Hi, people who build small engravers, laser rigs and lab automation keep asking us for a short motorised axis they can bolt in as one unit. I'd like us to make a compact stepper lead screw stage with one carriage and 150 mm of usable travel. Plan on 3,000 a year.

It should carry 4 kg lying level and lift 1 kg stood on end. Top speed is 80 mm/s empty, and 50 mm/s is enough going up. It has to come back to the same spot within 0.05 mm. Customers have 24 V stepper drivers and order by motor frame, so keep to NEMA 14. It must fit in 270 mm long, 45 mm wide and 55 mm high, not counting the cable plug, and weigh under 800 g, because it often rides on another axis. It bolts down with four M3 screws, 100 mm apart lengthwise and 23 mm across. Tool brackets take four M3 screws, 15 mm apart along the travel and 20 mm across. Some customers add their own limit sensors and a flag, so leave places for them. It lives indoors, dry, at 10 to 40 °C.

Parts and assembly should come to no more than €60. We're a small milling shop: we can't grind or roll threads, and there's €3,000 for tooling in the first year. One person will put these together with hand tools and a bench press.

**Design reasoning**

## What the loads ask for

- **Level:** 4 kg is 39 N on the guide.
- **Upright:** 1 kg plus about 0.09 kg of carriage needs 1.09 × 9.81 = 10.7 N along the screw.
- **Jammed:** the motor chosen below holds 60 N mm. With a 4 mm lead and no friction it could push 2π × 60 / 4 = 94 N. I check the frame at 100 N.

## Fitting guide, screw and motor into 270 × 45 mm

| Choice | Option | At the brief's limits | Result |
|---|---|---|---|
| Guide | Two 6 mm rods | Sag 0.24 mm at mid-travel under 40 N, span 197 mm | Tool height varies |
| | Two 8 mm rods | Sag 0.08 mm, but two 15 mm bushings, a 10.2 mm nut and four 1.5 mm walls make 46 mm | Too wide |
| | One 12 mm profile rail | Supported along its length, block 27 mm wide | Chosen |
| Screw position | Beside the rail | Block 27 + wall 1 + half nut bore 5.3 + half motor 17.5 = 51 mm | Too wide |
| | Above the rail | Motor sets the width | Chosen |
| Drive | Coupling and separate screw | 25 mm coupling and 6.5 mm bearing plate make about 277 mm | Too long |
| | Screw is the motor shaft | 245 mm | Chosen |

The rail is sunk into the base. The screw axis then lies 29 mm above the underside and the load face at 38 mm. The motor is the highest point, at 46.5 mm.

The plates' inner faces are 197 mm apart. The carriage takes 37 mm and its nut screws stand out 3.7 mm, which leaves 156.3 mm between stops.

## Choosing the lead

| Lead | Speed at 80 mm/s | Full step | Frictionless thrust |
|---|---|---|---|
| 2 mm | 2,400 rpm | 0.01 mm | 188 N |
| 4 mm | 1,200 rpm | 0.02 mm | 94 N |
| 8 mm | 600 rpm | 0.04 mm | 47 N |

At 2,400 rpm a small stepper gets 8,000 steps a second and loses most of its torque. With an 8 mm lead, one step uses most of the 0.05 mm allowance. I take Tr8x4, a two-start thread with 2 mm pitch.

With spent grease I allow 42 % efficiency:

- Standstill: 2π × 60 × 0.42 / 4 = 40 N.
- At 1,200 rpm I assume half the torque, which gives 20 N against the 10.7 N needed upright. That torque is an estimate to be tested.

The motor is ordered with a bearing nut that removes end play, so thrust in both directions goes through its bearings without a spring.

## Keeping the screw straight and free

With the carriage at the motor end, an unsupported 205 mm screw would sag about 0.07 mm at its tip (0.0027 N/mm on a 5.5 mm root). A 695 bearing in the end plate cuts the sag to about 0.01 mm. Its outer ring slides in the seat, with 0.5 mm free toward the outside. A screw 40 K warmer than the base grows 209 × 17×10⁻⁶ × 40 = 0.14 mm.

The heights of base, rail, block, plate and carriage add up, so the nut is not located rigidly. Its flange can move 0.15 mm each way in its pocket until it is tightened on the turning screw. The end plate has the same 0.15 mm each way across, on its dowel, and is set last.

## Holding the plates upright

The screw axis is 23 mm above the plates' feet. Two M3 screws hold each foot.

- Motor plate pulled inward: 100 × 23 / 2.4 mm = 958 N, or 479 N a screw.
- End plate hit near its top, 31 mm up: 100 × 31 / 3.5 mm = 886 N, or 443 N a screw.

The larger force gives 479 / 5.03 mm² = 95 MPa, against about 450 MPa yield for A2-70 stainless steel. Tightening adds to this: its torque has to be set so that each screw clamps with over 479 N yet stays below yield.

## What we cut and what we buy

A steel base would add about 300 g and break the mass limit, so the frame is aluminium. The cost aim and the tooling budget decide the base's process. An extrusion die, assumed at €1,500, adds €0.50 a stage in the first year and saves milling the long outer faces and channel of every base. We can't make the screw or rail ourselves, so both are bought finished.

| Piece | Material | Process | What it asks of the shape |
|---|---|---|---|
| Base | Aluminium 6063-T6 | Extruded, sawn, milled, anodised | Constant section; rail seat, steps and dowel holes in one set-up |
| Motor plate | Aluminium 6061-T6 | Milled from flat bar, anodised | Pilot recess and foot in one set-up |
| End plate | Aluminium 6061-T6 | Milled from flat bar, anodised | Bearing seat and foot in one set-up |
| Carriage | Aluminium 6061-T6 | Milled from flat bar, anodised | All cuts reached from four faces |
| Motor with screw | Stainless steel 303 screw | Bought | 5 mm tip, ground for the bearing |
| Nut | Brass C360 | Bought, matched to the screw | Two flats, 0.05 mm play |
| Rail and block | Stainless steel 420 | Bought, MGN12 and MGN12C | 195 mm rail, eight screws |
| Tip bearing, dowels, screws | Steel | Bought | M3 for every screw we fit |

## Wiring and customer sensors

The motor has a four-way JST PH socket on the side away from the sensor holes. No cable moves with the carriage. The winding is 3.5 ohm, so the customer's chopper driver must limit each phase to 0.95 A rms. The base has two M3 holes for sensors, 186 mm apart, and the carriage has a seat and an M3 hole for a flag.

## Building and setting it

1. Fit the nut loosely in the carriage.
2. Screw the motor to its plate, wind the carriage on and press on the tip bearing.
3. Press the dowels into the base, fit the rail against its shoulder and slide on the block.
4. Lower the drive onto the base and block. Push the carriage's shoulder against the block and tighten its screws.
5. Set the motor plate flush with the base's sides and screw it from below.
6. Slide on the end plate, then run in its screws and leave them loose.
7. With the nut's screws 25 mm from the motor plate, let the nut centre on the turning screw and tighten it with a hex key.
8. Wind the carriage to the tip and tighten the end plate.

A slot in the shaft's rear end lets a screwdriver wind the stage by hand; once the motor has its brake, that must first be released with 24 V. The foot screws are reached from below, so the stage must be unbolted before a plate comes off.

## Check against the brief

| Target | Verdict |
|---|---|
| 150 mm travel | Met: 156.3 mm between stops |
| 4 kg level | Met with the load centred on the bracket holes: 39 N, 7.5 mm from the block's middle, gives 39 × 7.5 = 293 N mm, on a guide block size rated at about 2.8 kN and 13 N m. Overhanging loads to be tested |
| Lift 1 kg, 50 mm/s upward | To be tested: 10.7 N needed plus the spring-loaded nut's drag, 20 N estimated at 80 mm/s |
| 80 mm/s empty | To be tested: 1,200 rpm |
| Return within 0.05 mm | Missed from both sides: the nut's play takes all of it. Missed from one side too while the screw warms by 40 K, with the nut 168 mm from the motor: 168 × 17×10⁻⁶ × 40 = 0.11 mm. To be tested warm, approaching from one side |
| 270 × 45 × 55 mm | Length to be checked with the brake: 245 × 40 × 46.5 mm without it |
| Under 800 g | To be tested: estimated at 700 g without the brake |
| NEMA 14, 24 V | Met: 35 mm flange, four M3 on a 26 mm square, with a driver that limits each phase to 0.95 A rms |
| Mounting and bracket patterns | Met: four M3 each, 100 × 23 mm and 15 × 20 mm |
| Places for sensors and flag | Met: two M3 holes in the base, one in the carriage |
| 10 to 40 °C, dry | Room for expansion is met, 0.14 mm of 0.5 mm; motor heating to be tested |
| €60 | Not costed, parts and assembly to be priced before release; the extruded base and bought motor-screw unit serve it, the brake and the spring-loaded nut add to it |
| Tooling, hand assembly | Hand assembly met: two press jobs, the rest hand tools. Tooling not costed: the die price is assumed, so die and fixtures need quotes. A timed build has to show whether one person can assemble 3,000 a year |

Weak spots, all still open (the model still has the plain nut and a motor without a brake):

- Approached from both sides, the nut's 0.05 mm play alone uses up the repeatability. Before release a spring-loaded anti-backlash nut that fits inside the carriage must replace it, and its drag has to be worked out against the 20 N estimated for lifting.
- A warming screw shifts the carriage. The driver is the customer's, so before release the instructions must say how far to cut its standstill current, or to set positions only once the stage is warm.
- The lead angle is 10°, so a greased screw may run back. There is no brake, and an upright load can drop when power is cut and hurt someone. Before release the motor must get a 24 V brake that grips without power, leaves the shaft's slotted end within reach and holds at least 14 N mm, twice the load's 10.7 × 4 / (2π) = 6.8 N mm; its price, its two extra wires, and its fit in the 25 mm and about 100 g still free, have to be worked out.
- The motor and its plate stand 8.5 mm above the load face. Over a 150 mm stroke, a bracket may overhang the carriage by only 9 mm on that side. The buyer has yet to say whether that is enough; if not, the carriage has to be 9 mm taller, which the height limit allows.
- The plates are the hard stops. A loaded hit at full speed can exceed 100 N and is untested, so home slowly. Both ends must get rubber buffers, within the 6.3 mm of spare travel; the one at the end plate shifts the stroke toward the motor and so cuts the bracket's overhang.
- Screw and rail are open to dust, which engravers make. I have to ask the buyer whether a cover is needed.
- The 23 mm mounting pattern leaves 0.6 mm of wall outside the counterbores, and their chamfered mouths run into the base's rounded edges. Trial bases must show that this wall mills cleanly; if not, the base has to be wider.

design.py (build123d, millimetres) builds the pieces and their assembly, and ends with product, the parts list, where each made piece names the folder of its shop programs. Its other words: bodies: what moves as one, the first standing still; joins: how the copies of a body hold; joints: a tree, each at 0 in the pose drawn; stops: copies that meet at the end of a range; couples: gears, screws, belts and cables; cables: drawn only; order: each copy with the way it comes from, and how far; show: about six seconds of the product at work; stands: false if it is held, hung or bolted down; mounted: what a wall, door or bench holds; carries: the load of its use; yearly: how many are made in a year; spec: the ratings, loads, sizes and flows of such a product; lead: screwed in along its way; drives: what moves each axis; tools: tool points with their payload. Part 1 of 2:

FILE: design.py
"""Compact linear stage: a NEMA 14 stepper turns a Tr8x4 lead screw, which drives one carriage along a 12 mm rail."""

from math import copysign, cos, pi, radians, sin, tan

from build123d import *


# The frame pieces stand upright: X along the travel from the motor end, Y across, Z up from the base's underside.
# The motor's pieces, the screw and the nut lie about Z, which points from the motor to the end plate.
# The maker machines the base, both plates and the carriage. It buys the motor with its screw and nut, and the rail with its block.

# ---- Edges and M3 holes
EDGE, CORNER_R = 0.4, 0.6  # broken edges and upright corners
LEAD_IN = 0.3  # chamfer at every mouth and spigot
M3, M3_PITCH, M3_DRILL, M3_CLEAR, M3_CBORE = 3, 0.5, 2.5, 3.4, 6
TAP_RUN_OUT = 1  # drilled depth under a blind thread
DRILL_POINT = 140
CAP_HEAD_D, CAP_HEAD_H, CAP_KEY = 5.5, 3, 2.5  # ISO 4762 M3
RAIL_SCREW_L, PLATE_SCREW_L, MOTOR_SCREW_L, NUT_SCREW_L, CARRIAGE_SCREW_L = 8, 8, 6, 6, 14

# ---- Base
BASE_L, WIDTH, BASE_H = 210, 30, 11
CHANNEL_W, CHANNEL_Z, CHANNEL_SLOPE = 22, 10.2, 60
SEAT_W, SEAT_Z = 12.2, 8.5  # the rail's slot, with the 1.7 shoulders of MGN12; the rail is pushed to the one away from the sensors, and the other stands clear
STEP_Z, PLATE_T = 6, 6.5
MOUNT_PITCH, MOUNT_CBORE_D, MOUNT_CBORE_DEPTH = (100, 23), 5.8, 3.5
SENSOR_PITCH, SENSOR_Z, SENSOR_THREAD = 186, 7, 4.5
FOOT_INSET, FOOT_PITCH, FOOT_CBORE_DEPTH, FOOT_THREAD = 3.8, 16, 3.3, 6.5  # two screws up into each plate
DOWEL_D, DOWEL_L, DOWEL_PROUD = 3, 6, 2  # one dowel guides each plate over its screw holes
DOWEL_PRESS_D, DOWEL_DRILL_D = 2.98, 2.8  # reamed as deep as the dowel sits, and open below to drive it out
DOWEL_SLOT_W, DOWEL_SLOT_DEPTH, DOWEL_SLOT_END = 3.3, 2.4, 3.4  # the step places the plate lengthwise; across, it has 0.15 a side to be set in line

# ---- Rail and block: MGN12C, class H
RAIL_L, RAIL_W, RAIL_H = 195, 12, 8
RAIL_PITCH, RAIL_HOLES, RAIL_HOLE_D, RAIL_CBORE_D, RAIL_CBORE_DEPTH = 25, 8, 3.5, 6, 4.5
BLOCK_W, BLOCK_TOP, BLOCK_UNDER, BLOCK_L = 27, 13, 3, 21.7
BLOCK_PITCH, BLOCK_THREAD = (15, 20), 3.5
BLOCK_GAP = 0.6  # between steel body and rail
RETURN_CAP_L, WIPER_T, CAP_INSET = 4.2, 1, 0.2
RACE_Y, RACE_Z, RACE_D = 6.35, 5.7, 2.42
BALL_D, BALLS, TURN_R, RETURN_D = 2.38, 20, 2.25, 2.6  # each of two circuits
RETAINER_D, RETAINER_Y, RETAINER_HOOK, RELIEF_W, RELIEF_Y = 0.4, 4.9, 3, 0.7, 4.55
WIPER_SCREW_D, WIPER_SCREW_LEAD, WIPER_SCREW_L, WIPER_SCREW_PITCH, WIPER_SCREW_Z = 1.6, 0.35, 8, 12, 10.8

# ---- Plates
AXIS_Z = 29
MOTOR_PLATE_R, SCREW_HOLE_D, MOTOR_CBORE_DEPTH = 2.5, 10, 3.7
PILOT_RECESS_D, PILOT_RECESS_DEPTH = 22.02, 2.3  # bored for the NEMA 14 pilot
END_PLATE_TOP, END_PLATE_R = 37, 2
TIP_BEARING = (5, 13, 4, 7.6)  # 695: bore, outside, width, inner ring
TIP_SEAT_D, TIP_SEAT_DEPTH = 13.02, 5.2  # the outer ring floats, so that the motor alone takes the thrust

# ---- Carriage
CARRIAGE_L, CARRIAGE_TOP = 37, 38
LIP_H, LIP_PLAY = 0.5, 0.2  # on the sensor side a lip covers the block's edge
SHOULDER_H = 4  # on the other side the MGN12 datum shoulder is pushed against the block
CARRIAGE_CBORE_DEPTH, LOAD_OFFSET, LOAD_THREAD = 5.5, 7.5, 6
FLAG_L, FLAG_TOP, FLAG_DEPTH, FLAG_R = 7.5, 32.5, 0.7, 2.5
FLAG_HOLE_INSET, FLAG_HOLE_Z, FLAG_THREAD = 4, 27.5, 5
NUT_WAY_D = 10.6  # it clears the nut's body, so that the nut can centre on the screw before it is tightened
NUT_POCKET_DEPTH, NUT_POCKET_PLAY, NUT_POCKET_R, NUT_THREAD = 1.8, 0.3, 1.7, 4.5  # the pocket clocks the flange by its flats
END_GAP = 0.3  # the carriage stands this far from the end plate

# ---- Lead screw and nut: Tr8x4 (P2), ISO 2904, right hand. The screw is rolled, and the nut is tapped and matched to it.
SCREW_D, PITCH, STARTS, FLANK = 8, 2, 2, 15
LEAD = PITCH * STARTS
PITCH_D, ROOT_D, NUT_MINOR_D, NUT_MAJOR_D = 7, 5.5, 6, 8.5
BACKLASH, END_CHAMFER = 0.05, 0.5
JOURNAL_D, THREAD_END, TIP_END = 5.004, 204.2, 209  # both ends are ground to k5: one is the motor's shaft, the other takes the tip bearing
NUT_D, NUT_L, NUT_MOUTH_D, FLANGE_D, FLANGE_W, FLANGE_T = 10.2, 13, 8.8, 22, 13, 2
NUT_PCD, NUT_HOLE_ANGLE = 16, 30
WASHER_BORE, WASHER_D, WASHER_T = 3.2, 6, 0.5  # ISO 7092 M3

# ---- Motor: NEMA 14 flange, four M3 on a 26 mm square and a 22 x 2 pilot
FRAME, FLANGE_PITCH, PILOT_D, PILOT_H = 35, 26, 22, 2
FRONT_CAP_H, STACK_L, REAR_CAP_H = 7.5, 19, 8.5
STACK_D, STACK_CORNER_R, CAP_CORNER, CAP_CORNER_R, LUG_H, LUG_GAP = 42, 2, 2.3, 1, 1.7, 25
LAMINATION_T, SEAM_W, SEAM_DEPTH = 0.5, 0.2, 0.02  # the seams stand out through the paint on the stack's corners
REGISTER_D = 42.05  # inside the lugs
CAP_FLOOR, CAP_ROOM, CAP_FILLET, HUB_D, HUB_SUNK = 3.2, 31.4, 0.8, 19.4, 1.5
DRAFT_OUT, DRAFT_IN = 1.5, 4
MOTOR_BEARING = (5, 16, 5, 8.5)  # 625: bore, outside, width, inner ring
BEARING_BALLS = 7
MOTOR_SEAT_D, SHIELD_D = 16.01, 13.4  # front cap and bearing nut clear the shields, and bear on the outer rings
TIE_L, TIE_CBORE_D, TIE_CBORE_DEPTH = 28, 6, 2.8
BEARING_NUT_D, BEARING_NUT_PITCH, BEARING_NUT_T, BEARING_NUT_THREAD = 17, 0.5, 2.3, 3.2  # M17x0.5 in the rear cap, with 0.7 of thread to spare
BEARING_NUT_BORE, BEARING_NUT_RELIEF, SPANNER_HOLE_D, SPANNER_PITCH = 8, 0.4, 1.5, 11
HOOD_T, HOOD_W, HOOD_X = 1.3, 20, 22.5  # the rear cap's hood round the socket
BAY_W, BAY_PLAY, BAY_R, LEDGE_PLAY = 16, 0.15, 0.8, 0.05  # the bay backs the board's wings, and the hood its tongue
THROAT_W, THROAT_X, WELL_PLAY = 10.4, 11.8, 0.2  # room for the socket, the solder joints and the pegs' heads

# ---- Stator: eight poles of five teeth
POLES, POLE_TEETH, POLE_W, SHOE_D, SHOE_ANGLE, YOKE, STATOR_BORE = 8, 5, 3.4, 22.4, 32.4, 30, 20
TEETH, SLOT_W, SLOT_DEPTH = 50, 0.7, 0.55  # 200 full steps a turn
LINER_T, CHEEK_T, RIM_H, RIM_OUT, RIM_IN_D = 0.4, 0.8, 3.6, 30.4, 21.2  # insulators
COIL_BUILD, COIL_FROM, COIL_TO, WIRE_D = 2.3, 11.7, 14.5, 0.3  # 55 turns a coil
PHASE_A_R, PHASE_B_R, WIRE_RISE, WIRE_BEND = 12.4, 13.8, 0.4, 1.3  # the links run between the insulator's rims

# ---- Rotor
ROTOR_D, ROTOR_BORE, HALF_GAP = 19.8, 5, 0.5  # a light press on the shaft, 140 MPa in the hub
KNURL_RIBS, KNURL_H, KNURL_W, KNURL_L = 4, 0.03, 0.3, 17  # straight ribs, raised once the front bearing is on, key the core to the shaft
MAGNET_D, MAGNET_BORE, MAGNET_T = 17, 10, 2
SHAFT_L, SHAFT_SLOT_W, SHAFT_SLOT_DEPTH = 34.6, 1.2, 1.2
SPACER_D, SPACER_BORE, SPACER_L = 8, 5.1, 1

# ---- Board and socket: JST PH, four ways, side entry
BOARD_T, BOARD_R, BOARD_FROM, BOARD_W, WING_X, TONGUE_W, TONGUE_X = 0.8, 0.5, 11.2, 15.4, 17.3, 10, 21.8
BOARD_RISE, POST_W, PEG_D, PEG_HOLE_D, PEG_X, PEG_PITCH = 4.9, 2.5, 1.1, 1.2, 15.95, 12.8
PEG_HEAD_D, PEG_HEAD_H = 2.2, 0.55  # heat-staked over the board
WAYS, WAY_PITCH, PIN_X, PIN_W, PIN_HOLE_D, PAD_X, PAD_HOLE_D = 4, 2, 16, 0.5, 0.75, 13, 0.7
PIN_Z, PIN_TAIL = 1.9, 0.6  # the pins are cropped after soldering
SOCKET_W, SOCKET_H, SOCKET_DEPTH, SOCKET_MOUTH, SOCKET_BACK, SOCKET_WALL = 9.9, 4.8, 6, 6.25, 1.35, 0.6

# ---- Places that follow from the sizes
SEAT_Y = (SEAT_W - RAIL_W) / 2
BLOCK_Z = SEAT_Z + BLOCK_TOP
CARRIAGE_X = BASE_L - PLATE_T - END_GAP - CARRIAGE_L / 2
NUT_X = CARRIAGE_X - CARRIAGE_L / 2 + NUT_POCKET_DEPTH
RAIL_XS = [BASE_L / 2 + RAIL_PITCH * (i - (RAIL_HOLES - 1) / 2) for i in range(RAIL_HOLES)]
FOOT_XS = (FOOT_INSET, BASE_L - FOOT_INSET)
FOOT_YS = (-FOOT_PITCH / 2, FOOT_PITCH / 2)
WAY_YS = [WAY_PITCH * (i - (WAYS - 1) / 2) for i in range(WAYS)]
STACK_BACK = FRONT_CAP_H + STACK_L
MOTOR_L = STACK_BACK + REAR_CAP_H
FRONT_SEAT_Z = FRONT_CAP_H - SPACER_L - MOTOR_BEARING[2]
REAR_SEAT_Z = REAR_CAP_H - SPACER_L - MOTOR_BEARING[2]
LEDGE_Z = REAR_CAP_H - BOARD_RISE - BOARD_T - LEDGE_PLAY

ON_FLOOR = (Align.CENTER, Align.CENTER, Align.MIN)
HANGING = (Align.CENTER, Align.CENTER, Align.MAX)


def corners(pitch_x, pitch_y):
    """The four places of a rectangular hole pattern."""
    return [(i * pitch_x / 2, j * pitch_y / 2) for i, j in ((-1, -1), (1, -1), (1, 1), (-1, 1))]


FLANGE_HOLES = corners(FLANGE_PITCH, FLANGE_PITCH)
NUT_HOLES = corners(NUT_PCD * sin(radians(NUT_HOLE_ANGLE)), NUT_PCD * cos(radians(NUT_HOLE_ANGLE)))


# ---- Features that several pieces share; each cuts downward from the current locations


def drill_point(d):
    return d / 2 / tan(radians(DRILL_POINT / 2))


def bore(d, depth):
    """A flat-bottomed or through hole with its lead-in."""
    Cylinder(d / 2, depth, align=HANGING, mode=Mode.SUBTRACT)
    Cone(d / 2, d / 2 + LEAD_IN, LEAD_IN, align=HANGING, mode=Mode.SUBTRACT)


def drilled(d, depth):
    """A blind hole that ends in the drill's point."""
    Cylinder(d / 2, depth, align=HANGING, mode=Mode.SUBTRACT)
    with Locations((0, 0, -depth)):
        Cone(0, d / 2, drill_point(d), align=HANGING, mode=Mode.SUBTRACT)


def tapped(depth):
    """A blind M3 thread."""
    bore(M3, depth)
    drilled(M3_DRILL, depth + TAP_RUN_OUT)


def counterbored(cbore_depth, depth, cbore_d=M3_CBORE, d=M3_CLEAR):
    bore(cbore_d, cbore_depth)
    Cylinder(d / 2, depth, align=HANGING, mode=Mode.SUBTRACT)


def lathe_section(*points):
    """A half section through Z, as (diameter, z)."""
    with BuildSketch(Plane.XZ) as section:
        Polygon(*[(d / 2, z) for d, z in points], align=None)
    return section.sketch


def groove_width(d, inside=False):
    """The width of the trapezoidal groove at a diameter, in the screw or in the nut."""
    flare = (d - PITCH_D) * tan(radians(FLANK))
    return PITCH / 2 + (BACKLASH - flare if inside else flare)


def thread_groove(root_d, open_d, inside=False):
    """One turn of the groove."""
    root, mouth = groove_width(root_d, inside) / 2, groove_width(open_d, inside) / 2
    with BuildPart() as groove:
        with BuildLine() as path:
            Helix(LEAD, LEAD, PITCH_D / 2)
        sweep(lathe_section((root_d, -root), (open_d, -mouth), (open_d, mouth), (root_d, root)), path.line, is_frenet=True)
    return groove.part


# ---- Frame and carriage


def base_section():
    """The extruded channel, across Y and Z."""
    with BuildSketch() as section:
        Rectangle(WIDTH, BASE_H, align=(Align.CENTER, Align.MIN))
        with Locations((0, BASE_H)):
            Trapezoid(CHANNEL_W, BASE_H - CHANNEL_Z, CHANNEL_SLOPE, rotation=180, align=(Align.CENTER, Align.MIN), mode=Mode.SUBTRACT)
        fillet(section.vertices(), EDGE)
    return section.sketch


def make_base():
    with BuildPart() as base:
        extrude(Plane.YZ * base_section(), BASE_L)
        with BuildSketch(Plane.XZ) as side:
            Rectangle(BASE_L, BASE_H, align=Align.MIN)
            with Locations((0, STEP_Z), (BASE_L, STEP_Z)):
                Rectangle(2 * PLATE_T, BASE_H, align=(Align.CENTER, Align.MIN), mode=Mode.SUBTRACT)
            levels = side.vertices().group_by(Axis.Y)
            chamfer(levels[0] + levels[-1], LEAD_IN)
        extrude(amount=WIDTH, both=True, mode=Mode.INTERSECT)
        with Locations((BASE_L / 2, SEAT_Y, SEAT_Z)):
            Box(BASE_L, SEAT_W, BASE_H, align=ON_FLOOR, mode=Mode.SUBTRACT)
        with BuildSketch(Plane.XY.offset(CHANNEL_Z - LEAD_IN)):
            with Locations((BASE_L / 2, SEAT_Y)):
                Rectangle(BASE_L, SEAT_W)
        extrude(amount=LEAD_IN, taper=-45, mode=Mode.SUBTRACT)
        with Locations(*[(x, 0, SEAT_Z) for x in RAIL_XS]):
            bore(M3, SEAT_Z)
        with Locations((BASE_L / 2, 0, BASE_H)), Locations(*corners(*MOUNT_PITCH)):
            counterbored(MOUNT_CBORE_DEPTH, BASE_H, MOUNT_CBORE_D)
        with Locations(*[(x, 0, STEP_Z) for x in FOOT_XS]):
            counterbored(DOWEL_L - DOWEL_PROUD, STEP_Z, DOWEL_PRESS_D, DOWEL_DRILL_D)
        with Locations(*[Location((x, y, 0), (180, 0, 0)) for x in FOOT_XS for y in FOOT_YS]):
            counterbored(FOOT_CBORE_DEPTH, STEP_Z)
        with Locations(Location((BASE_L / 2, WIDTH / 2, SENSOR_Z), (-90, 0, 0))), GridLocations(SENSOR_PITCH, 0, 2, 1):
            tapped(SENSOR_THREAD)
    return base.part


def dowel_slot():
    """Open toward the plate's inner face."""
    with BuildSketch() as slot:
        SlotCenterPoint((0, PLATE_T), (0, DOWEL_SLOT_END), DOWEL_SLOT_W)
    return slot.sketch


def plate_foot():
    """Two threads and the dowel's slot in a plate's foot. A plate lies on its outer face, with the screw's axis on Z and its foot toward -Y."""
    foot = Plane.XZ.offset(AXIS_Z - STEP_Z)
    with Locations(foot), Locations(*[(x, FOOT_INSET) for x in FOOT_YS]):
        tapped(FOOT_THREAD)
    extrude(foot * dowel_slot(), -DOWEL_SLOT_DEPTH, mode=Mode.SUBTRACT)
    extrude(foot.offset(-LEAD_IN) * dowel_slot(), LEAD_IN, taper=-45, mode=Mode.SUBTRACT)


def motor_plate_outline():
    """As wide as the motor; its foot is bevelled to the base's width."""
    with BuildSketch() as outline:
        with Locations((0, STEP_Z - AXIS_Z)):
            Rectangle(FRAME, AXIS_Z - STEP_Z + FRAME / 2, align=(Align.CENTER, Align.MIN))
        fillet(outline.vertices().group_by(Axis.Y)[-1], MOTOR_PLATE_R)
        chamfer(outline.vertices().group_by(Axis.Y)[0], (FRAME - WIDTH) / 2)
    return outline.sketch


def end_plate_outline():
    with BuildSketch() as outline:
        with Locations((0, STEP_Z - AXIS_Z)):
            Rectangle(WIDTH, END_PLATE_TOP - STEP_Z, align=(Align.CENTER, Align.MIN))
        fillet(outline.vertices().group_by(Axis.Y)[-1], END_PLATE_R)
        fillet(outline.vertices().group_by(Axis.Y)[0], CORNER_R)
    return outline.sketch


def make_motor_plate():
    with BuildPart() as plate:
        extrude(motor_plate_outline(), PLATE_T)
        chamfer(plate.edges().filter_by(Plane.XY), LEAD_IN)
        with Locations((0, 0, PLATE_T)):
            bore(SCREW_HOLE_D, PLATE_T)
            with Locations(*FLANGE_HOLES):
                counterbored(MOTOR_CBORE_DEPTH, PLATE_T)
        with Locations(Rot(180, 0, 0)):
            bore(PILOT_RECESS_D, PILOT_RECESS_DEPTH)
        plate_foot()
    return plate.part


def make_end_plate():
    with BuildPart() as plate:
        extrude(end_plate_outline(), PLATE_T)
        chamfer(plate.edges().filter_by(Plane.XY), LEAD_IN)
        with Locations((0, 0, PLATE_T)):
            bore(TIP_SEAT_D, TIP_SEAT_DEPTH)
        with Locations(Rot(180, 0, 0)):
            bore(SCREW_HOLE_D, PLATE_T)
        plate_foot()
    return plate.part


def flange_outline(play=0):
    """The nut's flange: a disc with two flats."""
    with BuildSketch() as outline:
        Circle((FLANGE_D + play) / 2)
        Rectangle(FLANGE_W + play, 2 * FLANGE_D, mode=Mode.INTERSECT)
        fillet(outline.vertices(), NUT_POCKET_R)
    return outline.sketch


def flag_outline():
    """The seat of a limit sensor's flag; only one corner of it lies on the carriage."""
    with BuildSketch() as outline:
        RectangleRounded(2 * FLAG_L, 2 * FLAG_TOP, FLAG_R)
    return outline.sketch


def make_carriage():
    """Its origin is the middle of the face that sits on the block."""
    top = CARRIAGE_TOP - BLOCK_Z
    nut_face = Plane((-CARRIAGE_L / 2, 0, AXIS_Z - BLOCK_Z), x_dir=(0, 0, 1), z_dir=(-1, 0, 0))
    flag_face = Plane((CARRIAGE_L / 2, WIDTH / 2, -BLOCK_Z), x_dir=(-1, 0, 0), z_dir=(0, 1, 0))
    from_shoulder = (Align.CENTER, Align.MIN, Align.MAX)
    with BuildPart() as carriage:
        with BuildSketch(Plane.XY.offset(-SHOULDER_H)):
            RectangleRounded(CARRIAGE_L, WIDTH, CORNER_R)
        extrude(amount=top + SHOULDER_H)
        chamfer(carriage.edges().group_by(Axis.Z)[-1], EDGE)
        with Locations((0, -BLOCK_W / 2, 0)):
            Box(CARRIAGE_L, BLOCK_W + LIP_PLAY, SHOULDER_H, align=from_shoulder, mode=Mode.SUBTRACT)
            with Locations((0, 0, -LIP_H)):
                Box(CARRIAGE_L, WIDTH, SHOULDER_H, align=from_shoulder, mode=Mode.SUBTRACT)
        chamfer(carriage.edges().group_by(Axis.Z)[0].sort_by(Axis.Y)[-1], LEAD_IN)
        with Locations((0, 0, top)), Locations(*corners(*BLOCK_PITCH)):
            counterbored(CARRIAGE_CBORE_DEPTH, top)
            with Locations((LOAD_OFFSET, 0)):
                tapped(LOAD_THREAD)
        extrude(nut_face * flange_outline(NUT_POCKET_PLAY), -NUT_POCKET_DEPTH, mode=Mode.SUBTRACT)
        extrude(nut_face.offset(-LEAD_IN) * flange_outline(NUT_POCKET_PLAY), LEAD_IN, taper=-45, mode=Mode.SUBTRACT)
        with Locations(nut_face.offset(-NUT_POCKET_DEPTH)):
            bore(NUT_WAY_D, CARRIAGE_L)
            with Locations(*NUT_HOLES):
                tapped(NUT_THREAD)
        extrude(flag_face * flag_outline(), -FLAG_DEPTH, mode=Mode.SUBTRACT)
        extrude(flag_face.offset(-EDGE) * flag_outline(), EDGE, taper=-45, mode=Mode.SUBTRACT)
        with Locations(flag_face.offset(-FLAG_DEPTH)), Locations((FLAG_HOLE_INSET, FLAG_HOLE_Z)):
            tapped(FLAG_THREAD)
    return carriage.part


# ---- Screw and nut


def make_lead_screw():
    """One piece with the motor's shaft. z = 0 is the motor's flange, and the thread's end bears on the front bearing."""
    shoulder, end_d = -FRONT_SEAT_Z, JOURNAL_D - 2 * END_CHAMFER
    with BuildPart() as screw:
        revolve(lathe_section(
            (0, shoulder), (SCREW_D - 2 * LEAD_IN, shoulder), (SCREW_D, shoulder + LEAD_IN),
            (SCREW_D, THREAD_END - (SCREW_D - NUT_MINOR_D) / 2), (NUT_MINOR_D, THREAD_END),
            (JOURNAL_D, THREAD_END), (JOURNAL_D, TIP_END - END_CHAMFER), (end_d, TIP_END), (0, TIP_END)), Axis.Z)
        with Locations(*[(0, 0, z) for z in range(-LEAD - PITCH, int(THREAD_END) + PITCH, PITCH)]):
            add(thread_groove(ROOT_D, SCREW_D + 0.6), mode=Mode.SUBTRACT)
        revolve(lathe_section((0, -SHAFT_L), (end_d, -SHAFT_L), (JOURNAL_D, END_CHAMFER - SHAFT_L), (JOURNAL_D, shoulder), (0, shoulder)), Axis.Z)
        with Locations((0, 0, -FRONT_CAP_H - STACK_L / 2)), PolarLocations(JOURNAL_D / 2, KNURL_RIBS):
            Box(2 * KNURL_H, KNURL_W, KNURL_L)
        with Locations((0, 0, -SHAFT_L)):
            Box(SCREW_D, SHAFT_SLOT_W, 2 * SHAFT_SLOT_DEPTH, mode=Mode.SUBTRACT)  # a blade here winds the stage by hand
    return screw.part


def make_nut():
    """Its origin is the face of the flange that bears on the carriage."""
    with BuildPart() as nut:
        extrude(flange_outline(), -FLANGE_T)
        Cylinder(NUT_D / 2, NUT_L, align=ON_FLOOR)
        chamfer(nut.edges().sort_by(Axis.Z)[-1], LEAD_IN)
        with Locations(*NUT_HOLES):
            Hole(M3_CLEAR / 2, FLANGE_T)
        revolve(lathe_section((0, -FLANGE_T), (NUT_MOUTH_D, -FLANGE_T), (NUT_MINOR_D, (NUT_MOUTH_D - NUT_MINOR_D) / 2 - FLANGE_T),
                              (NUT_MINOR_D, NUT_L), (0, NUT_L)), Axis.Z, mode=Mode.SUBTRACT)
        with Locations(*[(0, 0, z) for z in range(-2 * LEAD, int(NUT_L) + PITCH, PITCH)]):
            add(thread_groove(NUT_MAJOR_D, NUT_MINOR_D - 0.6, inside=True), mode=Mode.SUBTRACT)
    return nut.part


# ---- Motor caps: each stands on its outer face, with the stack above it


def octagon(across):
    with BuildSketch() as outline:
        RegularPolygon(across / 2, POLES, major_radius=False, rotation=180 / POLES)
    return outline.sketch


def cap_outline(hooded=False):
    with BuildSketch() as outline:
        Rectangle(FRAME, FRAME)
        chamfer(outline.vertices(), CAP_CORNER)
        if hooded:
            Rectangle(HOOD_X, HOOD_W, align=(Align.MIN, Align.CENTER))
        fillet(outline.vertices(), CAP_CORNER_R)
    return outline.sketch


def cap_body(outline, height):
    """What both die-cast caps share: four lugs that centre on the stack, room for the coils, and a hub with the bearing's seat."""
    stack_face = Plane.XY.offset(height)
    hub_top = height - HUB_SUNK
    with BuildPart() as cap:
        extrude(stack_face * outline, -height, taper=DRAFT_OUT)
        extrude(stack_face * cap_outline(), LUG_H, taper=DRAFT_OUT)
        with Locations((0, 0, height + LUG_H)):
            bore(REGISTER_D, LUG_H)
            Box(LUG_GAP, 2 * FRAME, LUG_H, align=HANGING, mode=Mode.SUBTRACT)
            Box(2 * FRAME, LUG_GAP, LUG_H, align=HANGING, mode=Mode.SUBTRACT)
        extrude(stack_face * octagon(CAP_ROOM), CAP_FLOOR - height, taper=DRAFT_IN, mode=Mode.SUBTRACT)
        with BuildSketch(Plane.XY.offset(hub_top)):
            Circle(HUB_D / 2)
        extrude(amount=CAP_FLOOR - hub_top, taper=-DRAFT_IN)
        fillet([e for e in cap.edges().filter_by(Plane.XY) if abs(e.center().Z - CAP_FLOOR) < 0.01], CAP_FILLET)
        with Locations((0, 0, hub_top)):
            bore(MOTOR_SEAT_D, SPACER_L + MOTOR_BEARING[2] - HUB_SUNK)
    return cap.part


def make_front_cap():
    with BuildPart() as cap:
        add(cap_body(cap_outline(), FRONT_CAP_H))
        Cylinder(PILOT_D / 2, PILOT_H, align=HANGING)
        chamfer(cap.edges().group_by(Axis.Z)[0], LEAD_IN)
        Hole(SHIELD_D / 2)
        with Locations((0, 0, FRONT_CAP_H), Rot(180, 0, 0)), Locations(*FLANGE_HOLES):
            bore(M3, FRONT_CAP_H)
    return cap.part


def cap_pocket(from_x, to_x, width, floor_z):
    with BuildSketch(Plane.XY.offset(floor_z)) as pocket:
        with Locations((from_x, 0)):
            RectangleRounded(to_x - from_x, width, BAY_R, align=(Align.MIN, Align.CENTER))
    extrude(pocket.sketch, REAR_CAP_H - floor_z, taper=-DRAFT_OUT, mode=Mode.SUBTRACT)


def make_rear_cap():
    """The socket lies between the stack and the hood's floor, which reaches up to the board's tongue."""
    with BuildPart() as cap:
        add(cap_body(cap_outline(hooded=True), REAR_CAP_H))
        fillet(cap.edges().group_by(Axis.Z)[0], EDGE)
        cap_pocket(BOARD_FROM - BAY_PLAY, WING_X + BAY_PLAY, BAY_W, LEDGE_Z)
        cap_pocket(THROAT_X, FRAME, THROAT_W, LEDGE_Z)
        cap_pocket(THROAT_X, WING_X, THROAT_W - 2 * WELL_PLAY, HOOD_T)
        with Locations((PEG_X, 0, LEDGE_Z)), GridLocations(0, PEG_PITCH, 1, 2):
            Hole(PEG_HEAD_D / 2 + WELL_PLAY, PEG_HEAD_H + WELL_PLAY)
        with Locations(Rot(180, 0, 0)):
            bore(BEARING_NUT_D, BEARING_NUT_THREAD)
            with Locations(*FLANGE_HOLES):
                counterbored(TIE_CBORE_DEPTH, REAR_CAP_H, TIE_CBORE_D)
    return cap.part


def make_bearing_nut():
    """Run in until the rotor has no end play, and locked: it takes up the stack's tolerances, and the thrust toward the motor goes through solid metal."""
    with BuildPart() as nut:
        Cylinder(BEARING_NUT_D / 2, BEARING_NUT_T, align=HANGING)
        chamfer(nut.edges().filter_by(GeomType.CIRCLE), LEAD_IN)
        Hole(SHIELD_D / 2, BEARING_NUT_RELIEF)
        Hole(BEARING_NUT_BORE / 2)
        with GridLocations(SPANNER_PITCH, 0, 2, 1):
            Hole(SPANNER_HOLE_D / 2)
    return nut.part


# ---- Wound stator


def winding_slots(liner=0):
    """The eight slots between the poles, open to the bore; a liner makes them smaller all round."""
    half_gap = tan(radians(180 / POLES - SHOE_ANGLE / 2))
    with BuildSketch() as slots:
        add(octagon(YOKE - 2 * liner))
        Circle(SHOE_D / 2 + liner, mode=Mode.SUBTRACT)
        with PolarLocations(0, POLES):
            Rectangle(YOKE, POLE_W + 2 * liner, align=(Align.MIN, Align.CENTER), mode=Mode.SUBTRACT)
        with PolarLocations(STATOR_BORE / 2 - 1, POLES, start_angle=180 / POLES):
            Rectangle(3, STATOR_BORE * half_gap + liner, align=(Align.MIN, Align.CENTER))
    return slots.sketch


def make_stator_stack():
    # The laminations are one solid
    tooth = 360 / TEETH
    with BuildPart() as stack:
        with BuildSketch() as lamination:
            Rectangle(FRAME, FRAME)
            Circle(STACK_D / 2, mode=Mode.INTERSECT)
            fillet(lamination.vertices(), STACK_CORNER_R)
            add(winding_slots(), mode=Mode.SUBTRACT)
            Circle(STATOR_BORE / 2, mode=Mode.SUBTRACT)
            with PolarLocations(0, POLES), PolarLocations(STATOR_BORE / 2, POLE_TEETH - 1, (1 - POLE_TEETH / 2) * tooth, (POLE_TEETH - 1) * tooth):
                Rectangle(2 * SLOT_DEPTH, SLOT_W, mode=Mode.SUBTRACT)
            with Locations(*FLANGE_HOLES):
                Circle(M3_CLEAR / 2, mode=Mode.SUBTRACT)
        extrude(amount=STACK_L)
        with BuildSketch(Plane.XZ):
            with Locations((STACK_D / 2, STACK_L / 2)), GridLocations(0, LAMINATION_T, 1, round(STACK_L / LAMINATION_T) - 1):
                Polygon((-SEAM_DEPTH, 0), (SEAM_DEPTH, -SEAM_W), (SEAM_DEPTH, SEAM_W), align=None)
        revolve(axis=Axis.Z, mode=Mode.SUBTRACT)
    return stack.part


def insulator_body(rim_gap=0):
    """It stands on the stack's face, and its liners reach half way down the slots."""
    liner_l = STACK_L / 2 - 0.1
    with BuildPart() as insulator:
        with BuildSketch(Plane.XY.offset(-liner_l)):
            add(octagon(RIM_OUT))
            add(winding_slots(LINER_T), mode=Mode.SUBTRACT)
            Circle(RIM_IN_D / 2, mode=Mode.SUBTRACT)
        extrude(amount=liner_l + RIM_H)
        with BuildSketch():
            Rectangle(FRAME, FRAME)
            add(winding_slots(), mode=Mode.SUBTRACT)
        extrude(amount=-STACK_L, mode=Mode.SUBTRACT)
        with BuildSketch(Plane.XY.offset(CHEEK_T)):
            add(octagon(YOKE - 1.5 * LINER_T))
            if rim_gap:
                Rectangle(FRAME, rim_gap, align=(Align.MIN, Align.CENTER))
            Circle(SHOE_D / 2 + 0.75 * LINER_T, mode=Mode.SUBTRACT)
        extrude(amount=RIM_H, mode=Mode.SUBTRACT)
    return insulator.part


def make_front_insulator():
    return insulator_body()


def make_rear_insulator():
    """Its rim has a gap for the socket, between two posts whose pegs are staked over the board."""
    with BuildPart() as insulator:
        add(insulator_body(SOCKET_W + 0.6))
        with Locations((PEG_X, 0, 0)), GridLocations(0, PEG_PITCH, 1, 2):
            Box(POST_W, POST_W, BOARD_RISE, align=ON_FLOOR)
            Cylinder(PEG_D / 2, BOARD_RISE + BOARD_T, align=ON_FLOOR)
            with Locations((0, 0, BOARD_RISE + BOARD_T)):
                Cylinder(PEG_HEAD_D / 2, PEG_HEAD_H, align=ON_FLOOR)
        fillet(insulator.edges().group_by(Axis.Z)[-1], PEG_HEAD_H / 2)
    return insulator.part


def make_coil():
    """Wound on the pole that lies along +X."""
    # Its turns are one solid
    width, length = POLE_W + 2 * LINER_T, STACK_L + 2 * CHEEK_T
    with BuildPart() as coil:
        with BuildSketch(Plane.YZ.offset(COIL_FROM)):
            RectangleRounded(width + 2 * COIL_BUILD, length + 2 * COIL_BUILD, COIL_BUILD)
        extrude(amount=COIL_TO - COIL_FROM)
        fillet(coil.edges().filter_by(Plane.YZ), 0.6)
        Box(FRAME, width, length, mode=Mode.SUBTRACT)
    return coil.part


def board_outline():
    with BuildSketch() as outline:
        with Locations((BOARD_FROM, 0)):
            Rectangle(WING_X - BOARD_FROM, BOARD_W, align=(Align.MIN, Align.CENTER))
            Rectangle(TONGUE_X - BOARD_FROM, TONGUE_W, align=(Align.MIN, Align.CENTER))
        fillet(outline.vertices(), BOARD_R)
    return outline.sketch


def make_board():
    """Its origin is on the motor's axis."""
    with BuildPart() as board:
        extrude(board_outline(), BOARD_T)
        with Locations(*[(PIN_X, y) for y in WAY_YS]):
            Hole(PIN_HOLE_D / 2)
        with Locations(*[(PAD_X, y) for y in WAY_YS]):
            Hole(PAD_HOLE_D / 2)
        with Locations((PEG_X, 0)), GridLocations(0, PEG_PITCH, 1, 2):
            Hole(PEG_HOLE_D / 2)
    return board.part


def make_socket():
    """JST S4B-PH-K. Its origin is the middle of its pin row on the board, and its mouth looks along +X."""
    mouth_side = (Align.MAX, Align.CENTER, Align.MIN)
    with BuildPart() as socket:
        with Locations((SOCKET_MOUTH, 0)):
            Box(SOCKET_MOUTH + SOCKET_BACK, SOCKET_W, SOCKET_H, align=mouth_side)
            with Locations((0, 0, SOCKET_WALL)):
                Box(SOCKET_DEPTH - 2 * SOCKET_WALL, SOCKET_W - 2 * SOCKET_WALL, SOCKET_H - 2 * SOCKET_WALL, align=mouth_side, mode=Mode.SUBTRACT)
                Box(SOCKET_DEPTH - 2, 2 * WAY_PITCH + 1, SOCKET_H, align=mouth_side, mode=Mode.SUBTRACT)  # the plug's key
        with Locations((SOCKET_MOUTH - SOCKET_DEPTH, 0)):
            Box(SOCKET_DEPTH, SOCKET_W - 2 * SOCKET_WALL, SOCKET_H, align=mouth_side, mode=Mode.SUBTRACT)
            with Locations((0, 0, PIN_Z + 1)):
                Box(SOCKET_DEPTH, SOCKET_W, SOCKET_H, align=mouth_side, mode=Mode.SUBTRACT)
        with Locations(*[(0, y, PIN_Z) for y in WAY_YS]):
            Box(PIN_W, PIN_W, PIN_Z + BOARD_T + PIN_TAIL, align=HANGING)
            Box(SOCKET_MOUTH - 2 * SOCKET_WALL, PIN_W, PIN_W, align=(Align.MIN, Align.CENTER, Align.MAX))
    return socket.part


# ---- Rotor


def make_rotor_half():
    """It stands on its outer face; the magnet lies in the recess on top."""
    length = (STACK_L - HALF_GAP) / 2
    with BuildPart() as half:
        with BuildSketch():
            Circle(ROTOR_D / 2)
            with PolarLocations(ROTOR_D / 2, TEETH):
                Rectangle(2 * SLOT_DEPTH, SLOT_W, mode=Mode.SUBTRACT)
        extrude(amount=length)
        with Locations((0, 0, length)):
            Hole(MAGNET_D / 2 + 0.05, (MAGNET_T - HALF_GAP) / 2)
        with Locations(Rot(180, 0, 0)):
            bore(ROTOR_BORE, length)
    return half.part


def ring(bore_d, outside_d, length, edge=0):
    with BuildPart() as part:
        Cylinder(outside_d / 2, length, align=ON_FLOOR)
        Hole(bore_d / 2)
        if edge:
            chamfer(part.edges().filter_by(GeomType.CIRCLE), edge)
    return part.part


def make_magnet():
    return ring(MAGNET_BORE, MAGNET_D, MAGNET_T)


def make_spacer():
    return ring(SPACER_BORE, SPACER_D, SPACER_L)


def ball_track(bore_d, outside_d):
    """A bearing's pitch radius and ball radius."""
    return (bore_d + outside_d) / 4, (outside_d - bore_d) / 7.5


def inner_ring(bore_d, outside_d, width, shoulder_d):
    pitch_r, ball_r = ball_track(bore_d, outside_d)
    with BuildPart() as inner:
        add(ring(bore_d, shoulder_d, width, 0.15))
        with Locations((0, 0, width / 2)):
            Torus(pitch_r, ball_r + 0.02, mode=Mode.SUBTRACT)
    return inner.part


def outer_ring(bore_d, outside_d, width, shoulder_d):
    # Balls, cage and the two sunk shields are one solid with the ring
    pitch_r, ball_r = ball_track(bore_d, outside_d)
    with BuildPart() as outer:
        add(ring(shoulder_d + 0.1, outside_d, width, 0.15))
        with Locations((0, 0, 0), (0, 0, width)):
            Hole(2 * pitch_r - shoulder_d / 2, 0.3)
        with Locations((0, 0, width / 2)), PolarLocations(pitch_r, BEARING_BALLS):
            Sphere(ball_r)
    return outer.part


def make_motor_inner_ring():
    return inner_ring(*MOTOR_BEARING)


def make_motor_outer_ring():
    return outer_ring(*MOTOR_BEARING)


def make_tip_inner_ring():
    return inner_ring(*TIP_BEARING)


def make_tip_outer_ring():
    return outer_ring(*TIP_BEARING)


# ---- Guide: rail and block stand on the rail's seat, centred in X


def rail_section(play=0):
    with BuildSketch(Plane.YZ) as section:
        with Locations((0, -play)):
            Rectangle(RAIL_W + 2 * play, RAIL_H + 2 * play, align=(Align.CENTER, Align.MIN))
        chamfer(section.vertices(), EDGE)
        with Locations((0, RACE_Z)), GridLocations(2 * RACE_Y, 0, 2, 1):
            Circle(RACE_D / 2 - play, mode=Mode.SUBTRACT)
    return section.sketch


def make_rail():
    with BuildPart() as rail:
        extrude(rail_section(), RAIL_L / 2, both=True)
        with Locations((0, 0, RACE_Z)), GridLocations(0, 2 * RACE_Y, 1, 2):
            Box(RAIL_L, 2 * (RACE_Y - RELIEF_Y), RELIEF_W, mode=Mode.SUBTRACT)
        with Locations(*[(x - BASE_L / 2, 0, RAIL_H) for x in RAIL_XS]):
            counterbored(RAIL_CBORE_DEPTH, RAIL_H, RAIL_CBORE_D, RAIL_HOLE_D)
    return rail.part


def block_section(inset, screw_d):
    """The block's outline, with the holes for the wiper screws."""
    with BuildSketch(Plane.YZ) as section:
        with Locations((0, BLOCK_UNDER)):
            Rectangle(BLOCK_W - 2 * inset, BLOCK_TOP - BLOCK_UNDER - inset, align=(Align.CENTER, Align.MIN))
        chamfer(section.vertices(), EDGE)
        if screw_d:
            with Locations((0, WIPER_SCREW_Z)), GridLocations(WIPER_SCREW_PITCH, 0, 2, 1):
                Circle(screw_d / 2, mode=Mode.SUBTRACT)
    return section.sketch


def rail_channel():
    Box(RAIL_L, RAIL_W + 2 * BLOCK_GAP, RAIL_H + BLOCK_GAP, align=ON_FLOOR, mode=Mode.SUBTRACT)


def make_block():
    with BuildPart() as block:
        extrude(block_section(0, 0), BLOCK_L / 2, both=True)
        rail_channel()
        with Locations(Location((0, 0, RACE_Z), (0, 90, 0))):
            with GridLocations(0, 2 * RACE_Y, 1, 2):
                Hole(RACE_D / 2)
            with GridLocations(0, 2 * RACE_Y + 4 * TURN_R, 1, 2):
                Hole(RETURN_D / 2)
        with Locations((0, 0, BLOCK_TOP)), Locations(*corners(*BLOCK_PITCH)):
            tapped(BLOCK_THREAD)
        with Locations(*[Location((x, y, WIPER_SCREW_Z), (0, 90, 0)) for x, y in corners(BLOCK_L, WIPER_SCREW_PITCH)]):
            Hole(WIPER_SCREW_D / 2, BLOCK_THREAD)
    return block.part


def make_return_cap():
    """Its two half-round ways turn the balls from the raceways into the return bores."""
    with BuildPart() as cap:
        extrude(block_section(CAP_INSET, WIPER_SCREW_D + 0.2), RETURN_CAP_L)
        rail_channel()
        with Locations((0, 0, RACE_Z)), GridLocations(0, 2 * (RACE_Y + TURN_R), 1, 2):
            Torus(TURN_R, RETURN_D / 2, mode=Mode.SUBTRACT)
        with Locations((RETURN_CAP_L, 0, RACE_Z)):
            Box(2 * RETAINER_D, 2 * (RETAINER_Y + RETAINER_HOOK), RETAINER_D, mode=Mode.SUBTRACT)
    return cap.part


def make_wiper():
    with BuildPart() as wiper:
        extrude(block_section(CAP_INSET, WIPER_SCREW_D + 0.2), WIPER_T)
        extrude(rail_section(0.03), WIPER_T, mode=Mode.SUBTRACT)
    return wiper.part


def make_retainer():
    """A wire behind the loaded row, hooked into both return caps."""
    x = BLOCK_L / 2 + RETURN_CAP_L - RETAINER_D / 2
    with BuildPart() as wire:
        with BuildLine() as path:
            FilletPolyline((-x, RETAINER_Y + RETAINER_HOOK), (-x, RETAINER_Y), (x, RETAINER_Y), (x, RETAINER_Y + RETAINER_HOOK), radius=0.8)
        with BuildSketch(Plane(path.line @ 0, z_dir=path.line % 0)):
            Circle(RETAINER_D / 2)
        sweep()
    return wire.part


def make_ball():
    with BuildPart() as ball:
        Sphere(BALL_D / 2)
    return ball.part


def ball_places():
    circuit = SlotCenterToCenter(BLOCK_L, 2 * TURN_R).wire()
    return [Pos(circuit @ (i / BALLS)) * Pos(0, side * (RACE_Y + TURN_R), RACE_Z) for side in (-1, 1) for i in range(BALLS)]


# ---- Fasteners


def shank(d, length):
    return lathe_section((0, 0), (d, 0), (d, 0.12 * d - length), (0.76 * d, -length), (0, -length))


def cap_screw(length):
    with BuildPart() as screw:
        Cylinder(CAP_HEAD_D / 2, CAP_HEAD_H, align=ON_FLOOR)
        chamfer(screw.edges().sort_by(Axis.Z)[-1], 0.25)
        with BuildSketch(Plane.XY.offset(CAP_HEAD_H)):
            RegularPolygon(CAP_KEY / 2, 6, major_radius=False)
        extrude(amount=-1.65, mode=Mode.SUBTRACT)
        revolve(shank(M3, length), Axis.Z)
    return screw.part


def pan_screw(d, length, head_d, head_h):
    """ISO 7045, cross recess."""
    with BuildPart() as screw:
        Cylinder(head_d / 2, head_h, align=ON_FLOOR)
        fillet(screw.edges().sort_by(Axis.Z)[-1], 0.55 * head_h)
        with Locations((0, 0, head_h)), PolarLocations(0, 2, angular_range=180):
            Box(0.5 * head_d, 0.12 * head_d, 1.1 * head_h, mode=Mode.SUBTRACT)
        revolve(shank(d, length), Axis.Z)
    return screw.part


def make_rail_screw():
    return cap_screw(RAIL_SCREW_L)


def make_plate_screw():
    return cap_screw(PLATE_SCREW_L)


def make_motor_screw():
    return cap_screw(MOTOR_SCREW_L)


def make_nut_screw():
    return cap_screw(NUT_SCREW_L)


def make_nut_washer():
    return ring(WASHER_BORE, WASHER_D, WASHER_T)


def make_carriage_screw():
    return cap_screw(CARRIAGE_SCREW_L)


def make_tie_screw():
    return pan_screw(M3, TIE_L, 5.6, 2.4)


def make_wiper_screw():
    return pan_screw(WIPER_SCREW_D, WIPER_SCREW_L, 3.2, 1.3)


def make_dowel():
    with BuildPart() as dowel:
        Cylinder(DOWEL_D / 2, DOWEL_L, align=ON_FLOOR)
        chamfer(dowel.edges().filter_by(GeomType.CIRCLE), LEAD_IN)
    return dowel.part


STAGE = Location((0, 0, HOOD_X), (90, 0, 0))
SPINDLE = STAGE * Location((0, 0, AXIS_Z), (0, 90, 0))
MOTOR = SPINDLE * Rot(0, 0, -90)  # the socket looks to the side away from the sensors, clear of the mounting surface
ROTOR = SPINDLE * Rot(0, 0, -360 * (NUT_X + PITCH / 2) / LEAD % 360)  # turned so that its thread runs in the nut's
BLOCK = STAGE * Pos(CARRIAGE_X, 0, SEAT_Z)
NUT = SPINDLE * Pos(0, 0, NUT_X)
TIP = SPINDLE * Pos(0, 0, THREAD_END)
BOARD = MOTOR * Pos(0, 0, -STACK_BACK - BOARD_RISE - BOARD_T)
FLIP = Rot(180, 0, 0)
BLOCK_ENDS = [BLOCK * Rot(0, 0, angle) for angle in (0, 180)]
BEARING_ZS = (-FRONT_CAP_H + SPACER_L, -STACK_BACK - SPACER_L - MOTOR_BEARING[2])

if __name__ == "__main__":
    rail_screw, plate_screw, motor_screw = make_rail_screw(), make_plate_screw(), make_motor_screw()
    nut_screw, carriage_screw, tie_screw, wiper_screw = make_nut_screw(), make_carriage_screw(), make_tie_screw(), make_wiper_screw()
    dowel, nut_washer, coil, rotor_half, spacer = make_dowel(), make_nut_washer(), make_coil(), make_rotor_half(), make_spacer()
    motor_inner_ring, motor_outer_ring = make_motor_inner_ring(), make_motor_outer_ring()
    return_cap, wiper, retainer, ball = make_return_cap(), make_wiper(), make_retainer(), make_ball()
    assembly = Compound(children=[
        STAGE * make_base(),  # Base-1
        *[STAGE * Pos(x, 0, STEP_Z + DOWEL_PROUD - DOWEL_L) * dowel for x in FOOT_XS],  # Dowel
        STAGE * Pos(BASE_L / 2, 0, SEAT_Z) * make_rail(),  # Rail-1
        *[STAGE * Pos(x, 0, SEAT_Z + RAIL_H - RAIL_CBORE_DEPTH) * rail_screw for x in RAIL_XS],  # Rail screw
        SPINDLE * Rot(0, 0, 90) * make_motor_plate(),  # Motor plate-1
        SPINDLE * Pos(0, 0, BASE_L) * Rot(0, 0, 90) * Rot(0, 180, 0) * make_end_plate(),  # End plate-1
        *[STAGE * Pos(x, y, FOOT_CBORE_DEPTH) * FLIP * plate_screw for x in FOOT_XS for y in FOOT_YS],  # Plate screw
        *[MOTOR * Pos(x, y, PLATE_T - MOTOR_CBORE_DEPTH) * motor_screw for x, y in FLANGE_HOLES],  # Motor screw
        MOTOR * FLIP * make_front_cap(),  # Front cap-1
        MOTOR * Pos(0, 0, -STACK_BACK) * make_stator_stack(),  # Stator stack-1
        MOTOR * Pos(0, 0, -FRONT_CAP_H) * make_front_insulator(),  # Front insulator-1
        MOTOR * Pos(0, 0, -STACK_BACK) * FLIP * make_rear_insulator(),  # Rear insulator-1
        *[MOTOR * Location((0, 0, -FRONT_CAP_H - STACK_L / 2), (0, 0, 360 * i / POLES)) * coil for i in range(POLES)],  # Coil
        BOARD * make_board(),  # Board-1
        BOARD * Pos(PIN_X, 0, BOARD_T) * make_socket(),  # Socket-1
        MOTOR * Pos(0, 0, -MOTOR_L) * make_rear_cap(),  # Rear cap-1
        *[MOTOR * Pos(x, y, TIE_CBORE_DEPTH - MOTOR_L) * FLIP * tie_screw for x, y in FLANGE_HOLES],  # Tie screw
        MOTOR * Pos(0, 0, REAR_SEAT_Z - MOTOR_L) * make_bearing_nut(),  # Bearing nut-1
        *[MOTOR * Pos(0, 0, z) * motor_outer_ring for z in BEARING_ZS],  # Motor outer ring
        *[MOTOR * Pos(0, 0, z) * motor_inner_ring for z in BEARING_ZS],  # Motor inner ring
        ROTOR * Pos(0, 0, -FRONT_CAP_H) * FLIP * rotor_half,  # Rotor half-1
        ROTOR * Pos(0, 0, -STACK_BACK) * Rot(0, 0, 180 / TEETH) * rotor_half,  # Rotor half-2
        ROTOR * Pos(0, 0, -FRONT_CAP_H - (STACK_L + MAGNET_T) / 2) * make_magnet(),  # Magnet-1
        *[ROTOR * Pos(0, 0, z) * spacer for z in (-FRONT_CAP_H, -STACK_BACK - SPACER_L)],  # Spacer
        ROTOR * make_lead_screw(),  # Lead screw-1
        TIP * make_tip_outer_ring(),  # Tip outer ring-1
        TIP * make_tip_inner_ring(),  # Tip inner ring-1
        BLOCK * make_block(),  # Block-1
        *[end * Pos(BLOCK_L / 2, 0, 0) * return_cap for end in BLOCK_ENDS],  # Return cap
        *[end * Pos(BLOCK_L / 2 + RETURN_CAP_L, 0, 0) * wiper for end in BLOCK_ENDS],  # Wiper
        *[end * Pos(0, 0, RACE_Z) * retainer for end in BLOCK_ENDS],  # Retainer
        *[end * Location((BLOCK_L / 2 + RETURN_CAP_L + WIPER_T, side * WIPER_SCREW_PITCH / 2, WIPER_SCREW_Z), (0, 90, 0)) * wiper_screw
          for end in BLOCK_ENDS for side in (-1, 1)],  # Wiper screw
        *[BLOCK * place * ball for place in ball_places()],  # Ball
        STAGE * Pos(CARRIAGE_X, 0, BLOCK_Z) * make_carriage(),  # Carriage-1
        *[STAGE * Pos(CARRIAGE_X + x, y, CARRIAGE_TOP - CARRIAGE_CBORE_DEPTH) * carriage_screw for x, y in corners(*BLOCK_PITCH)],  # Carriage screw
        NUT * make_nut(),  # Nut-1
        *[NUT * Pos(x, y, -FLANGE_T) * FLIP * nut_washer for x, y in NUT_HOLES],  # Nut washer
        *[NUT * Pos(x, y, -FLANGE_T - WASHER_T) * FLIP * nut_screw for x, y in NUT_HOLES],  # Nut screw
    ])


def copies(name, count):
    return [f"{name}-{i + 1}" for i in range(count)]


def thread(male, d, pitch, start, end):
    return {"male": male, "d": d, "pitch": pitch, "from": list(start), "to": list(end)}


def point(frame, x, y, z):
    return [round(v, 3) for v in (frame * Pos(x, y, z)).position]


def over_coils(r, angle, rise):
    """A point behind the coils' rear end turns."""
    return ["frame", point(MOTOR, r * cos(radians(angle)), r * sin(radians(angle)), -STACK_BACK - CHEEK_T - COIL_BUILD - rise)]


def wire(*through):
    return {"d": WIRE_D, "finish": "copper", "through": list(through)}


def link(angle, r):
    """From the coil at this angle to the next one of its phase."""
    return wire(over_coils(r, angle + 6, 0), *[over_coils(r, angle + a, WIRE_RISE) for a in (15, 30, 45, 60, 75)], over_coils(r, angle + 84, 0))


def lead(y, side, *way):
    """From a coil, along the way, and from that side in a quarter circle into its pad on the board."""
    bend_start = ["frame", point(BOARD, PAD_X, y + side * WIRE_BEND, BOARD_T + WIRE_BEND), [0, -side, 0]]
    return wire(*way, bend_start, *[["frame", point(BOARD, PAD_X, y, z), TO_MOTOR] for z in (BOARD_T, BOARD_T / 2)])


STEPPER = "NEMA 14 stepper motor with a rolled Tr8x4 lead screw as its shaft, 209 mm out, 5 mm tip; 1.8 deg, 2 phases, 0.95 A, 3.5 ohm, 0.06 N m"
GUIDE_BLOCK = "MGN12C linear guide block"
STATOR_PARTS = ["Front cap-1", "Stator stack-1", "Front insulator-1", "Rear insulator-1", *copies("Coil", POLES), "Board-1", "Socket-1", "Rear cap-1",
                *copies("Tie screw", 4), *copies("Motor outer ring", 2), "Bearing nut-1"]
ROTOR_PARTS = ["Lead screw-1", *copies("Rotor half", 2), "Magnet-1", *copies("Spacer", 2), *copies("Motor inner ring", 2)]
BLOCK_PARTS = ["Block-1", *copies("Return cap", 2), *copies("Wiper", 2), *copies("Retainer", 2), *copies("Wiper screw", 4), *copies("Ball", 2 * BALLS)]
ANODISED = "#b4b4ae anodised aluminium"
STROKE, SPEED, PAYLOAD = 150, 80, 4  # mm, mm/s, kg
HOLDING_TORQUE, EFFICIENCY = 60, 0.42  # N mm, and the share of it that screw and nut pass on when their grease is spent
RUNNING_TORQUE = HOLDING_TORQUE / 2
THRUST, RUNNING_THRUST = (round(2 * pi * torque * EFFICIENCY / LEAD) for torque in (HOLDING_TORQUE, RUNNING_TORQUE))  # N
TO_MOTOR_PLATE = NUT_X - FLANGE_T - WASHER_T - CAP_HEAD_H - PLATE_T
TO_TIP, TO_MOTOR, ABOVE, BELOW = [1, 0, 0], [-1, 0, 0], [0, -1, 0], [0, 1, 0]
SCREW_AXIS, LOAD_FACE = point(SPINDLE, 0, 0, 0), point(STAGE, CARRIAGE_X + LOAD_OFFSET, 0, CARRIAGE_TOP)

product = {
    "name": "Lead screw linear stage, NEMA 14, 150 mm",
    "yearly": 3000,
    "pieces": {
        "Base": {"folder": "base", "material": "aluminium 6063-T6", "finish": ANODISED},
        "Motor plate": {"folder": "motor_plate", "material": "aluminium 6061-T6", "finish": ANODISED},
        "End plate": {"folder": "end_plate", "material": "aluminium 6061-T6", "finish": ANODISED},
        "Carriage": {"folder": "carriage", "material": "aluminium 6061-T6", "finish": ANODISED},
        "Front cap": {"bought": STEPPER, "material": "aluminium A380", "finish": "black paint", "grams": 15,
                      "threads": [thread(False, M3, M3_PITCH, (x, y, 0), (x, y, FRONT_CAP_H)) for x, y in FLANGE_HOLES]},
        "Rear cap": {"bought": STEPPER, "material": "aluminium A380", "finish": "black paint", "grams": 15,
                     "threads": [thread(False, BEARING_NUT_D, BEARING_NUT_PITCH, (0, 0, 0), (0, 0, BEARING_NUT_THREAD))]},
        "Bearing nut": {"bought": STEPPER, "material": "stainless steel 303", "finish": "stainless steel", "grams": 2.8,
                        "threads": [thread(True, BEARING_NUT_D, BEARING_NUT_PITCH, (0, 0, 0), (0, 0, -BEARING_NUT_T))]},
        "Tie screw": {"bought": STEPPER, "material": "bolt steel 23MnB4", "finish": "zinc steel", "grams": 1.9,
                      "threads": [thread(True, M3, M3_PITCH, (0, 0, 0), (0, 0, -TIE_L))]},
        "Board": {"bought": STEPPER, "material": "FR4", "finish": "green plastic", "grams": 0.2},
        "Socket": {"bought": STEPPER, "material": "PA6", "finish": "white plastic", "grams": 0.3},
        "Stator stack": {"bought": STEPPER, "material": "electrical steel M400-50A", "finish": "#2c2e2d paint", "grams": 78},
        "Front insulator": {"bought": STEPPER, "material": "PA6", "finish": "white plastic", "grams": 1.4},
        "Rear insulator": {"bought": STEPPER, "material": "PA6", "finish": "white plastic", "grams": 1.5},
        "Coil": {"bought": STEPPER, "material": "copper", "finish": "copper", "grams": 2.1},
        "Lead screw": {"bought": STEPPER, "material": "stainless steel 303", "finish": "stainless steel", "grams": 67},
        "Rotor half": {"bought": STEPPER, "material": "electrical steel M400-50A", "finish": "steel", "grams": 18},
        "Magnet": {"bought": STEPPER, "material": "NdFeB", "finish": "nickel", "grams": 2.2},
        "Spacer": {"bought": STEPPER, "material": "stainless steel 303", "finish": "stainless steel", "grams": 0.2},
        "Motor outer ring": {"bought": STEPPER, "material": "bearing steel 100Cr6", "finish": "steel", "grams": 3.6},
        "Motor inner ring": {"bought": STEPPER, "material": "bearing steel 100Cr6", "finish": "steel", "grams": 1.3},
        "Nut": {"bought": f"Tr8x4 (P2) flange nut with two flats, matched to the motor's screw within {BACKLASH} mm", "material": "brass C360", "finish": "brass", "grams": 7.5},
        "Tip outer ring": {"bought": "BEARING 695"},
        "Tip inner ring": {"bought": "BEARING 695"},
        "Rail": {"bought": "MGN12 linear guide rail, 195 mm", "material": "stainless steel 420", "finish": "steel", "grams": 127},
        "Block": {"bought": GUIDE_BLOCK, "material": "stainless steel 420", "finish": "steel", "grams": 29,
                  "threads": [thread(False, M3, M3_PITCH, (x, y, BLOCK_TOP), (x, y, BLOCK_TOP - BLOCK_THREAD)) for x, y in corners(*BLOCK_PITCH)]
                  + [thread(False, WIPER_SCREW_D, WIPER_SCREW_LEAD, (x, y, WIPER_SCREW_Z), (x - copysign(BLOCK_THREAD, x), y, WIPER_SCREW_Z))
                     for x, y in corners(BLOCK_L, WIPER_SCREW_PITCH)]},
        "Return cap": {"bought": GUIDE_BLOCK, "material": "acetal (POM)", "finish": "black plastic", "grams": 1},
        "Wiper": {"bought": GUIDE_BLOCK, "material": "rubber NBR", "finish": "black rubber", "grams": 0.25},
        "Retainer": {"bought": GUIDE_BLOCK, "material": "stainless spring steel 301", "finish": "steel", "grams": 0.04},
        "Wiper screw": {"bought": GUIDE_BLOCK, "material": "stainless steel 304", "finish": "steel", "grams": 0.2,
                        "threads": [thread(True, WIPER_SCREW_D, WIPER_SCREW_LEAD, (0, 0, 0), (0, 0, -WIPER_SCREW_L))]},
        "Ball": {"bought": GUIDE_BLOCK, "material": "stainless steel 420", "finish": "steel", "grams": 0.055},
        "Dowel": {"bought": f"ISO2338 {DOWEL_D}x{DOWEL_L}"},
        "Rail screw": {"bought": f"ISO4762 M3x{RAIL_SCREW_L}", "finish": "stainless steel"},
        "Plate screw": {"bought": f"ISO4762 M3x{PLATE_SCREW_L}", "finish": "stainless steel"},
        "Motor screw": {"bought": f"ISO4762 M3x{MOTOR_SCREW_L}", "finish": "stainless steel"},
        "Nut screw": {"bought": f"ISO4762 M3x{NUT_SCREW_L}", "finish": "stainless steel"},
        "Nut washer": {"bought": "ISO 7092 washer M3, captive on its screw", "material": "stainless steel 304", "finish": "stainless steel", "grams": 0.08},
        "Carriage screw": {"bought": f"ISO4762 M3x{CARRIAGE_SCREW_L}", "finish": "stainless steel"},
    },
    "bodies": {
        "frame": ["Base-1"],
        "rotor": [*ROTOR_PARTS, "Tip inner ring-1"],
        "carriage": ["Carriage-1", "Nut-1", *copies("Nut washer", 4), *copies("Nut screw", 4), *copies("Carriage screw", 4), *BLOCK_PARTS],
    },
    # The motor comes with its core and bearings pressed on, and its coil ends soldered to the board
    "joins": [
        *[[name, "Base-1", "press"] for name in copies("Dowel", 2)],
        ["Tip inner ring-1", "Lead screw-1", "press"],
        ["Socket-1", "Board-1", "solder"],
        ["Rear insulator-1", "Board-1", "stake"],
        ["Bearing nut-1", "Rear cap-1", "glue"],  # thread locker
    ],
    "joints": [
        {"name": "travel", "type": "slide", "on": "frame", "moves": "carriage", "at": point(SPINDLE, 0, 0, CARRIAGE_X), "axis": TO_TIP,
         "range": [-TO_MOTOR_PLATE, END_GAP]},
        {"name": "screw", "type": "hinge", "on": "frame", "moves": "rotor", "at": SCREW_AXIS, "axis": TO_TIP},
    ],
